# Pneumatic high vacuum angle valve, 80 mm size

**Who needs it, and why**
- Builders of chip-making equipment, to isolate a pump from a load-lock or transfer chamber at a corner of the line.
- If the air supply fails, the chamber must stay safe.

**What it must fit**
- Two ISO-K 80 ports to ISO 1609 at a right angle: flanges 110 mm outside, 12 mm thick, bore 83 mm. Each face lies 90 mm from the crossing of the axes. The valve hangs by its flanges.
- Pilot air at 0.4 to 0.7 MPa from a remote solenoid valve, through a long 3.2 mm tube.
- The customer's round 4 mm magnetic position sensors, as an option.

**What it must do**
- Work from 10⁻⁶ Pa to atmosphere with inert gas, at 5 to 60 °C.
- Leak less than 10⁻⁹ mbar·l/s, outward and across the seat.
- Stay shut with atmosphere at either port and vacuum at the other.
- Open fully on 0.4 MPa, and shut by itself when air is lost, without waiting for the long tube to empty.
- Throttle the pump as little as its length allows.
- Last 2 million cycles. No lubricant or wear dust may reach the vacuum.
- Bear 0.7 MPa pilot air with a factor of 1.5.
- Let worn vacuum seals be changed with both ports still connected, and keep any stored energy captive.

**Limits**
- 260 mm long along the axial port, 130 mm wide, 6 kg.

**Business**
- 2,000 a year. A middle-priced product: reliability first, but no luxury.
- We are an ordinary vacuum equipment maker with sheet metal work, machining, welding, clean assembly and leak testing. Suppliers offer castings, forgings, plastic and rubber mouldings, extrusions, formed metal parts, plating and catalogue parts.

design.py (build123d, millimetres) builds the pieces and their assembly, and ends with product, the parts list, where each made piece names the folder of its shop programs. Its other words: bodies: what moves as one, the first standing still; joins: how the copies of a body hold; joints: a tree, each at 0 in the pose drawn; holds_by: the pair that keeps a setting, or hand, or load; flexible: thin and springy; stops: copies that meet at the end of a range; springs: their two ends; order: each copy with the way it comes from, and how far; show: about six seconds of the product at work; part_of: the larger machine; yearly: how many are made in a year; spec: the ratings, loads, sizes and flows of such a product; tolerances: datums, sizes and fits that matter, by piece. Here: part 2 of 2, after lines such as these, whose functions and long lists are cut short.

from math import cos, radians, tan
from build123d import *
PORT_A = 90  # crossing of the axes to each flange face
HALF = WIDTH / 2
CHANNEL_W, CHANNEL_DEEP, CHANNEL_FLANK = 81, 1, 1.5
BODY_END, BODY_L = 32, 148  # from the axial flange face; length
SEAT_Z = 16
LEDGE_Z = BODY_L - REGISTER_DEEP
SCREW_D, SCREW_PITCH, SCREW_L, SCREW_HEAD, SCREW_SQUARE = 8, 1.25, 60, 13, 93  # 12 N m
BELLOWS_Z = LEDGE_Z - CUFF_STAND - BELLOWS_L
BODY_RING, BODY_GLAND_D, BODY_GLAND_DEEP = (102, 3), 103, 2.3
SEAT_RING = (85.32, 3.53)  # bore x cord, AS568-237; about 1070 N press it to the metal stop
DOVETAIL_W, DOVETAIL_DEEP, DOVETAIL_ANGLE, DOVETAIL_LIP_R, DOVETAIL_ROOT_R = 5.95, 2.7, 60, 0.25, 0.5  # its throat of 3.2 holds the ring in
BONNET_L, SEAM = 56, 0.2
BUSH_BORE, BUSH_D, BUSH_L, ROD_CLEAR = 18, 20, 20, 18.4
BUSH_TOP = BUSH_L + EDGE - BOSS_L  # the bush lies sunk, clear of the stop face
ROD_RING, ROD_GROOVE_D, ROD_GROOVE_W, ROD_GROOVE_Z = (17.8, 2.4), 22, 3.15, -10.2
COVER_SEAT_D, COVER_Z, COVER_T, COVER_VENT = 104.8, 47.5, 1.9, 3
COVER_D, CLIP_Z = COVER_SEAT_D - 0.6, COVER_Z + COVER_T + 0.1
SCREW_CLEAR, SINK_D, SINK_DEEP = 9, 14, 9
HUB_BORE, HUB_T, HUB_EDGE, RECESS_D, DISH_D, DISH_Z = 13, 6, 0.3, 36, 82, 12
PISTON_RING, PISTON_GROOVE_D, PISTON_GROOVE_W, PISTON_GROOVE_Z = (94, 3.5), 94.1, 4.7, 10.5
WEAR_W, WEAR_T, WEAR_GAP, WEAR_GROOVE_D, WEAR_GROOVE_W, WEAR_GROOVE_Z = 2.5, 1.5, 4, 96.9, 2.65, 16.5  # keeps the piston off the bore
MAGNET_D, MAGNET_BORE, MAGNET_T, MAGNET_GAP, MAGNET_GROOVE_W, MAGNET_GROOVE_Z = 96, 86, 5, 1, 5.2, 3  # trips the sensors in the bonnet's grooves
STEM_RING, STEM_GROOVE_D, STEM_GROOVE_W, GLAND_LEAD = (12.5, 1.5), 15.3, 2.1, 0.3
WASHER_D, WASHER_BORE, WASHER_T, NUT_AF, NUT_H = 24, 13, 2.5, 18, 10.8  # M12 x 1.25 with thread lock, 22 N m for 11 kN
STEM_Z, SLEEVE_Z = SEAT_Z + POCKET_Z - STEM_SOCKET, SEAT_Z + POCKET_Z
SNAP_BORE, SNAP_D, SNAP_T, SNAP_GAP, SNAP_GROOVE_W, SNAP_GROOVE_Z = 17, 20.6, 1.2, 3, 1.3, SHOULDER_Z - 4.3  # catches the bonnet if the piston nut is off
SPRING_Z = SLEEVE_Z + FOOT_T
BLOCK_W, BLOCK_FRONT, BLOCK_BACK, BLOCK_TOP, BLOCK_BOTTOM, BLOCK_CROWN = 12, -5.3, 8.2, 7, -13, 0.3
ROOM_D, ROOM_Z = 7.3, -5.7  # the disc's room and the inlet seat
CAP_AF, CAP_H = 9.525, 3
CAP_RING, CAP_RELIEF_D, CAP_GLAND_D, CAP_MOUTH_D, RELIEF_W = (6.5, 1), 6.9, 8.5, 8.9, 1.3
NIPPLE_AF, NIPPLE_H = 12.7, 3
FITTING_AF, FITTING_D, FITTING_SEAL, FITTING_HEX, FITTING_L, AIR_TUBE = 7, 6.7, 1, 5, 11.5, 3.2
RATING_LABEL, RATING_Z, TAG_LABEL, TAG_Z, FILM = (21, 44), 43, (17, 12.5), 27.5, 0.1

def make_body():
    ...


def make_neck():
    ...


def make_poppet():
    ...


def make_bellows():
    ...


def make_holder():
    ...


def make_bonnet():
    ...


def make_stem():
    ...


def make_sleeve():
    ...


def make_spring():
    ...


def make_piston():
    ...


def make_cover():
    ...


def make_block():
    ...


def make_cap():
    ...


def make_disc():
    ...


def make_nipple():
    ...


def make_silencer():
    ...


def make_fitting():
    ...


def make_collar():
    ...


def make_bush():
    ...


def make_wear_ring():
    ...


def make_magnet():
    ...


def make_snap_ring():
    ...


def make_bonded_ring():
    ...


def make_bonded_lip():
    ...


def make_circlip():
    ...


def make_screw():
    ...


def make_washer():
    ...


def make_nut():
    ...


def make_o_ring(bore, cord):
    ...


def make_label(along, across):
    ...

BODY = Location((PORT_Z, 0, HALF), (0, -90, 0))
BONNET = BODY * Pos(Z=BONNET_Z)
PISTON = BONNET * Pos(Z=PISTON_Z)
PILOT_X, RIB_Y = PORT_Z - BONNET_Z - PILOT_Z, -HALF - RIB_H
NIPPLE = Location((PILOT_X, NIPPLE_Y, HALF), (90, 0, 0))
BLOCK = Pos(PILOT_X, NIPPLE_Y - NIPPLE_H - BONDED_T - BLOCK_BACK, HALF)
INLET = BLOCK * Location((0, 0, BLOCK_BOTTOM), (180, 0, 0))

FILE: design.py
if __name__ == "__main__":
    neck, screw = make_neck(), make_screw()
    assembly = Compound(children=[
        BODY * make_body(),  # Body-1
        BODY * Pos(Z=-BODY_END) * neck,  # Flanged neck-1
        Location((0, -PORT_A, HALF), (-90, 0, 0)) * neck,  # Flanged neck-2
        BODY * Pos(Z=SEAT_Z) * make_poppet(),  # Poppet-1
        BODY * Pos(Z=SEAT_Z + DOVETAIL_DEEP / 2) * make_o_ring(*SEAT_RING),  # Seat O-ring-1
        BODY * Pos(Z=BELLOWS_Z) * make_bellows(),  # Bellows-1
        BODY * Pos(Z=LEDGE_Z) * make_holder(),  # Bellows holder-1
        BODY * Pos(Z=LEDGE_Z + BODY_GLAND_DEEP / 2) * make_o_ring(*BODY_RING),  # Body O-ring-1
        BODY * Pos(Z=STEM_Z) * make_stem(),  # Stem-1
        BODY * Pos(Z=SLEEVE_Z) * make_sleeve(),  # Stop sleeve-1
        BODY * Pos(Z=SPRING_Z) * make_spring(),  # Closing spring-1
        BONNET * make_bonnet(),  # Bonnet-1
        BONNET * Pos(Z=BUSH_TOP - BUSH_L) * make_bush(),  # Guide bush-1
        BONNET * Pos(Z=ROD_GROOVE_Z + ROD_GROOVE_W / 2) * make_o_ring(*ROD_RING),  # Rod seal-1
        BODY * Pos(Z=STEM_Z + SNAP_GROOVE_Z + (SNAP_GROOVE_W - SNAP_T) / 2) * make_snap_ring(),  # Snap ring-1
        PISTON * make_piston(),  # Piston-1
        PISTON * Pos(Z=PISTON_GROOVE_Z + PISTON_GROOVE_W / 2) * make_o_ring(*PISTON_RING),  # Piston seal-1
        PISTON * Pos(Z=WEAR_GROOVE_Z + (WEAR_GROOVE_W - WEAR_W) / 2) * make_wear_ring(),  # Wear ring-1
        PISTON * Pos(Z=MAGNET_GROOVE_Z + (MAGNET_GROOVE_W - MAGNET_T) / 2) * make_magnet(),  # Piston magnet-1
        PISTON * Pos(Z=HUB_T - STEM_GROOVE_W / 2) * make_o_ring(*STEM_RING),  # Stem O-ring-1
        PISTON * Pos(Z=HUB_T) * make_washer(),  # Piston washer-1
        PISTON * Pos(Z=HUB_T + WASHER_T) * make_nut(),  # Piston nut-1
        BONNET * Pos(Z=COVER_Z) * make_cover(),  # Cover-1
        BONNET * Pos(Z=CLIP_Z) * make_circlip(),  # Circlip-1
        *[BONNET * Pos(Z=BONNET_L - SINK_DEEP) * place * screw for place in GridLocations(SCREW_SQUARE, SCREW_SQUARE, 2, 2)],  # Bonnet screw
        BONNET * Pos(0, HALF - CHANNEL_DEEP + FILM, RATING_Z) * make_label(*RATING_LABEL),  # Rating label-1
        BONNET * Pos(0, RIB_Y, TAG_Z) * make_label(*TAG_LABEL),  # Tag label-1
        NIPPLE * make_nipple(),  # Nipple-1
        NIPPLE * Pos(Z=NIPPLE_H) * make_bonded_ring(),  # Bonded seal ring-1
        NIPPLE * Pos(Z=NIPPLE_H) * make_bonded_lip(),  # Bonded seal lip-1
        BLOCK * make_block(),  # Exhaust block-1
        BLOCK * Pos(Z=ROOM_Z) * make_disc(),  # Exhaust disc-1
        BLOCK * Pos(Z=BLOCK_TOP - RELIEF_W / 2) * make_o_ring(*CAP_RING),  # Cap O-ring-1
        BLOCK * Pos(Z=BLOCK_TOP) * make_cap(),  # Seat cap-1
        BLOCK * Pos(Z=BLOCK_TOP + CAP_H) * make_silencer(),  # Silencer-1
        INLET * make_fitting(),  # Push-in fitting-1
        INLET * Pos(Z=FITTING_L) * make_collar(),  # Release collar-1
    ])
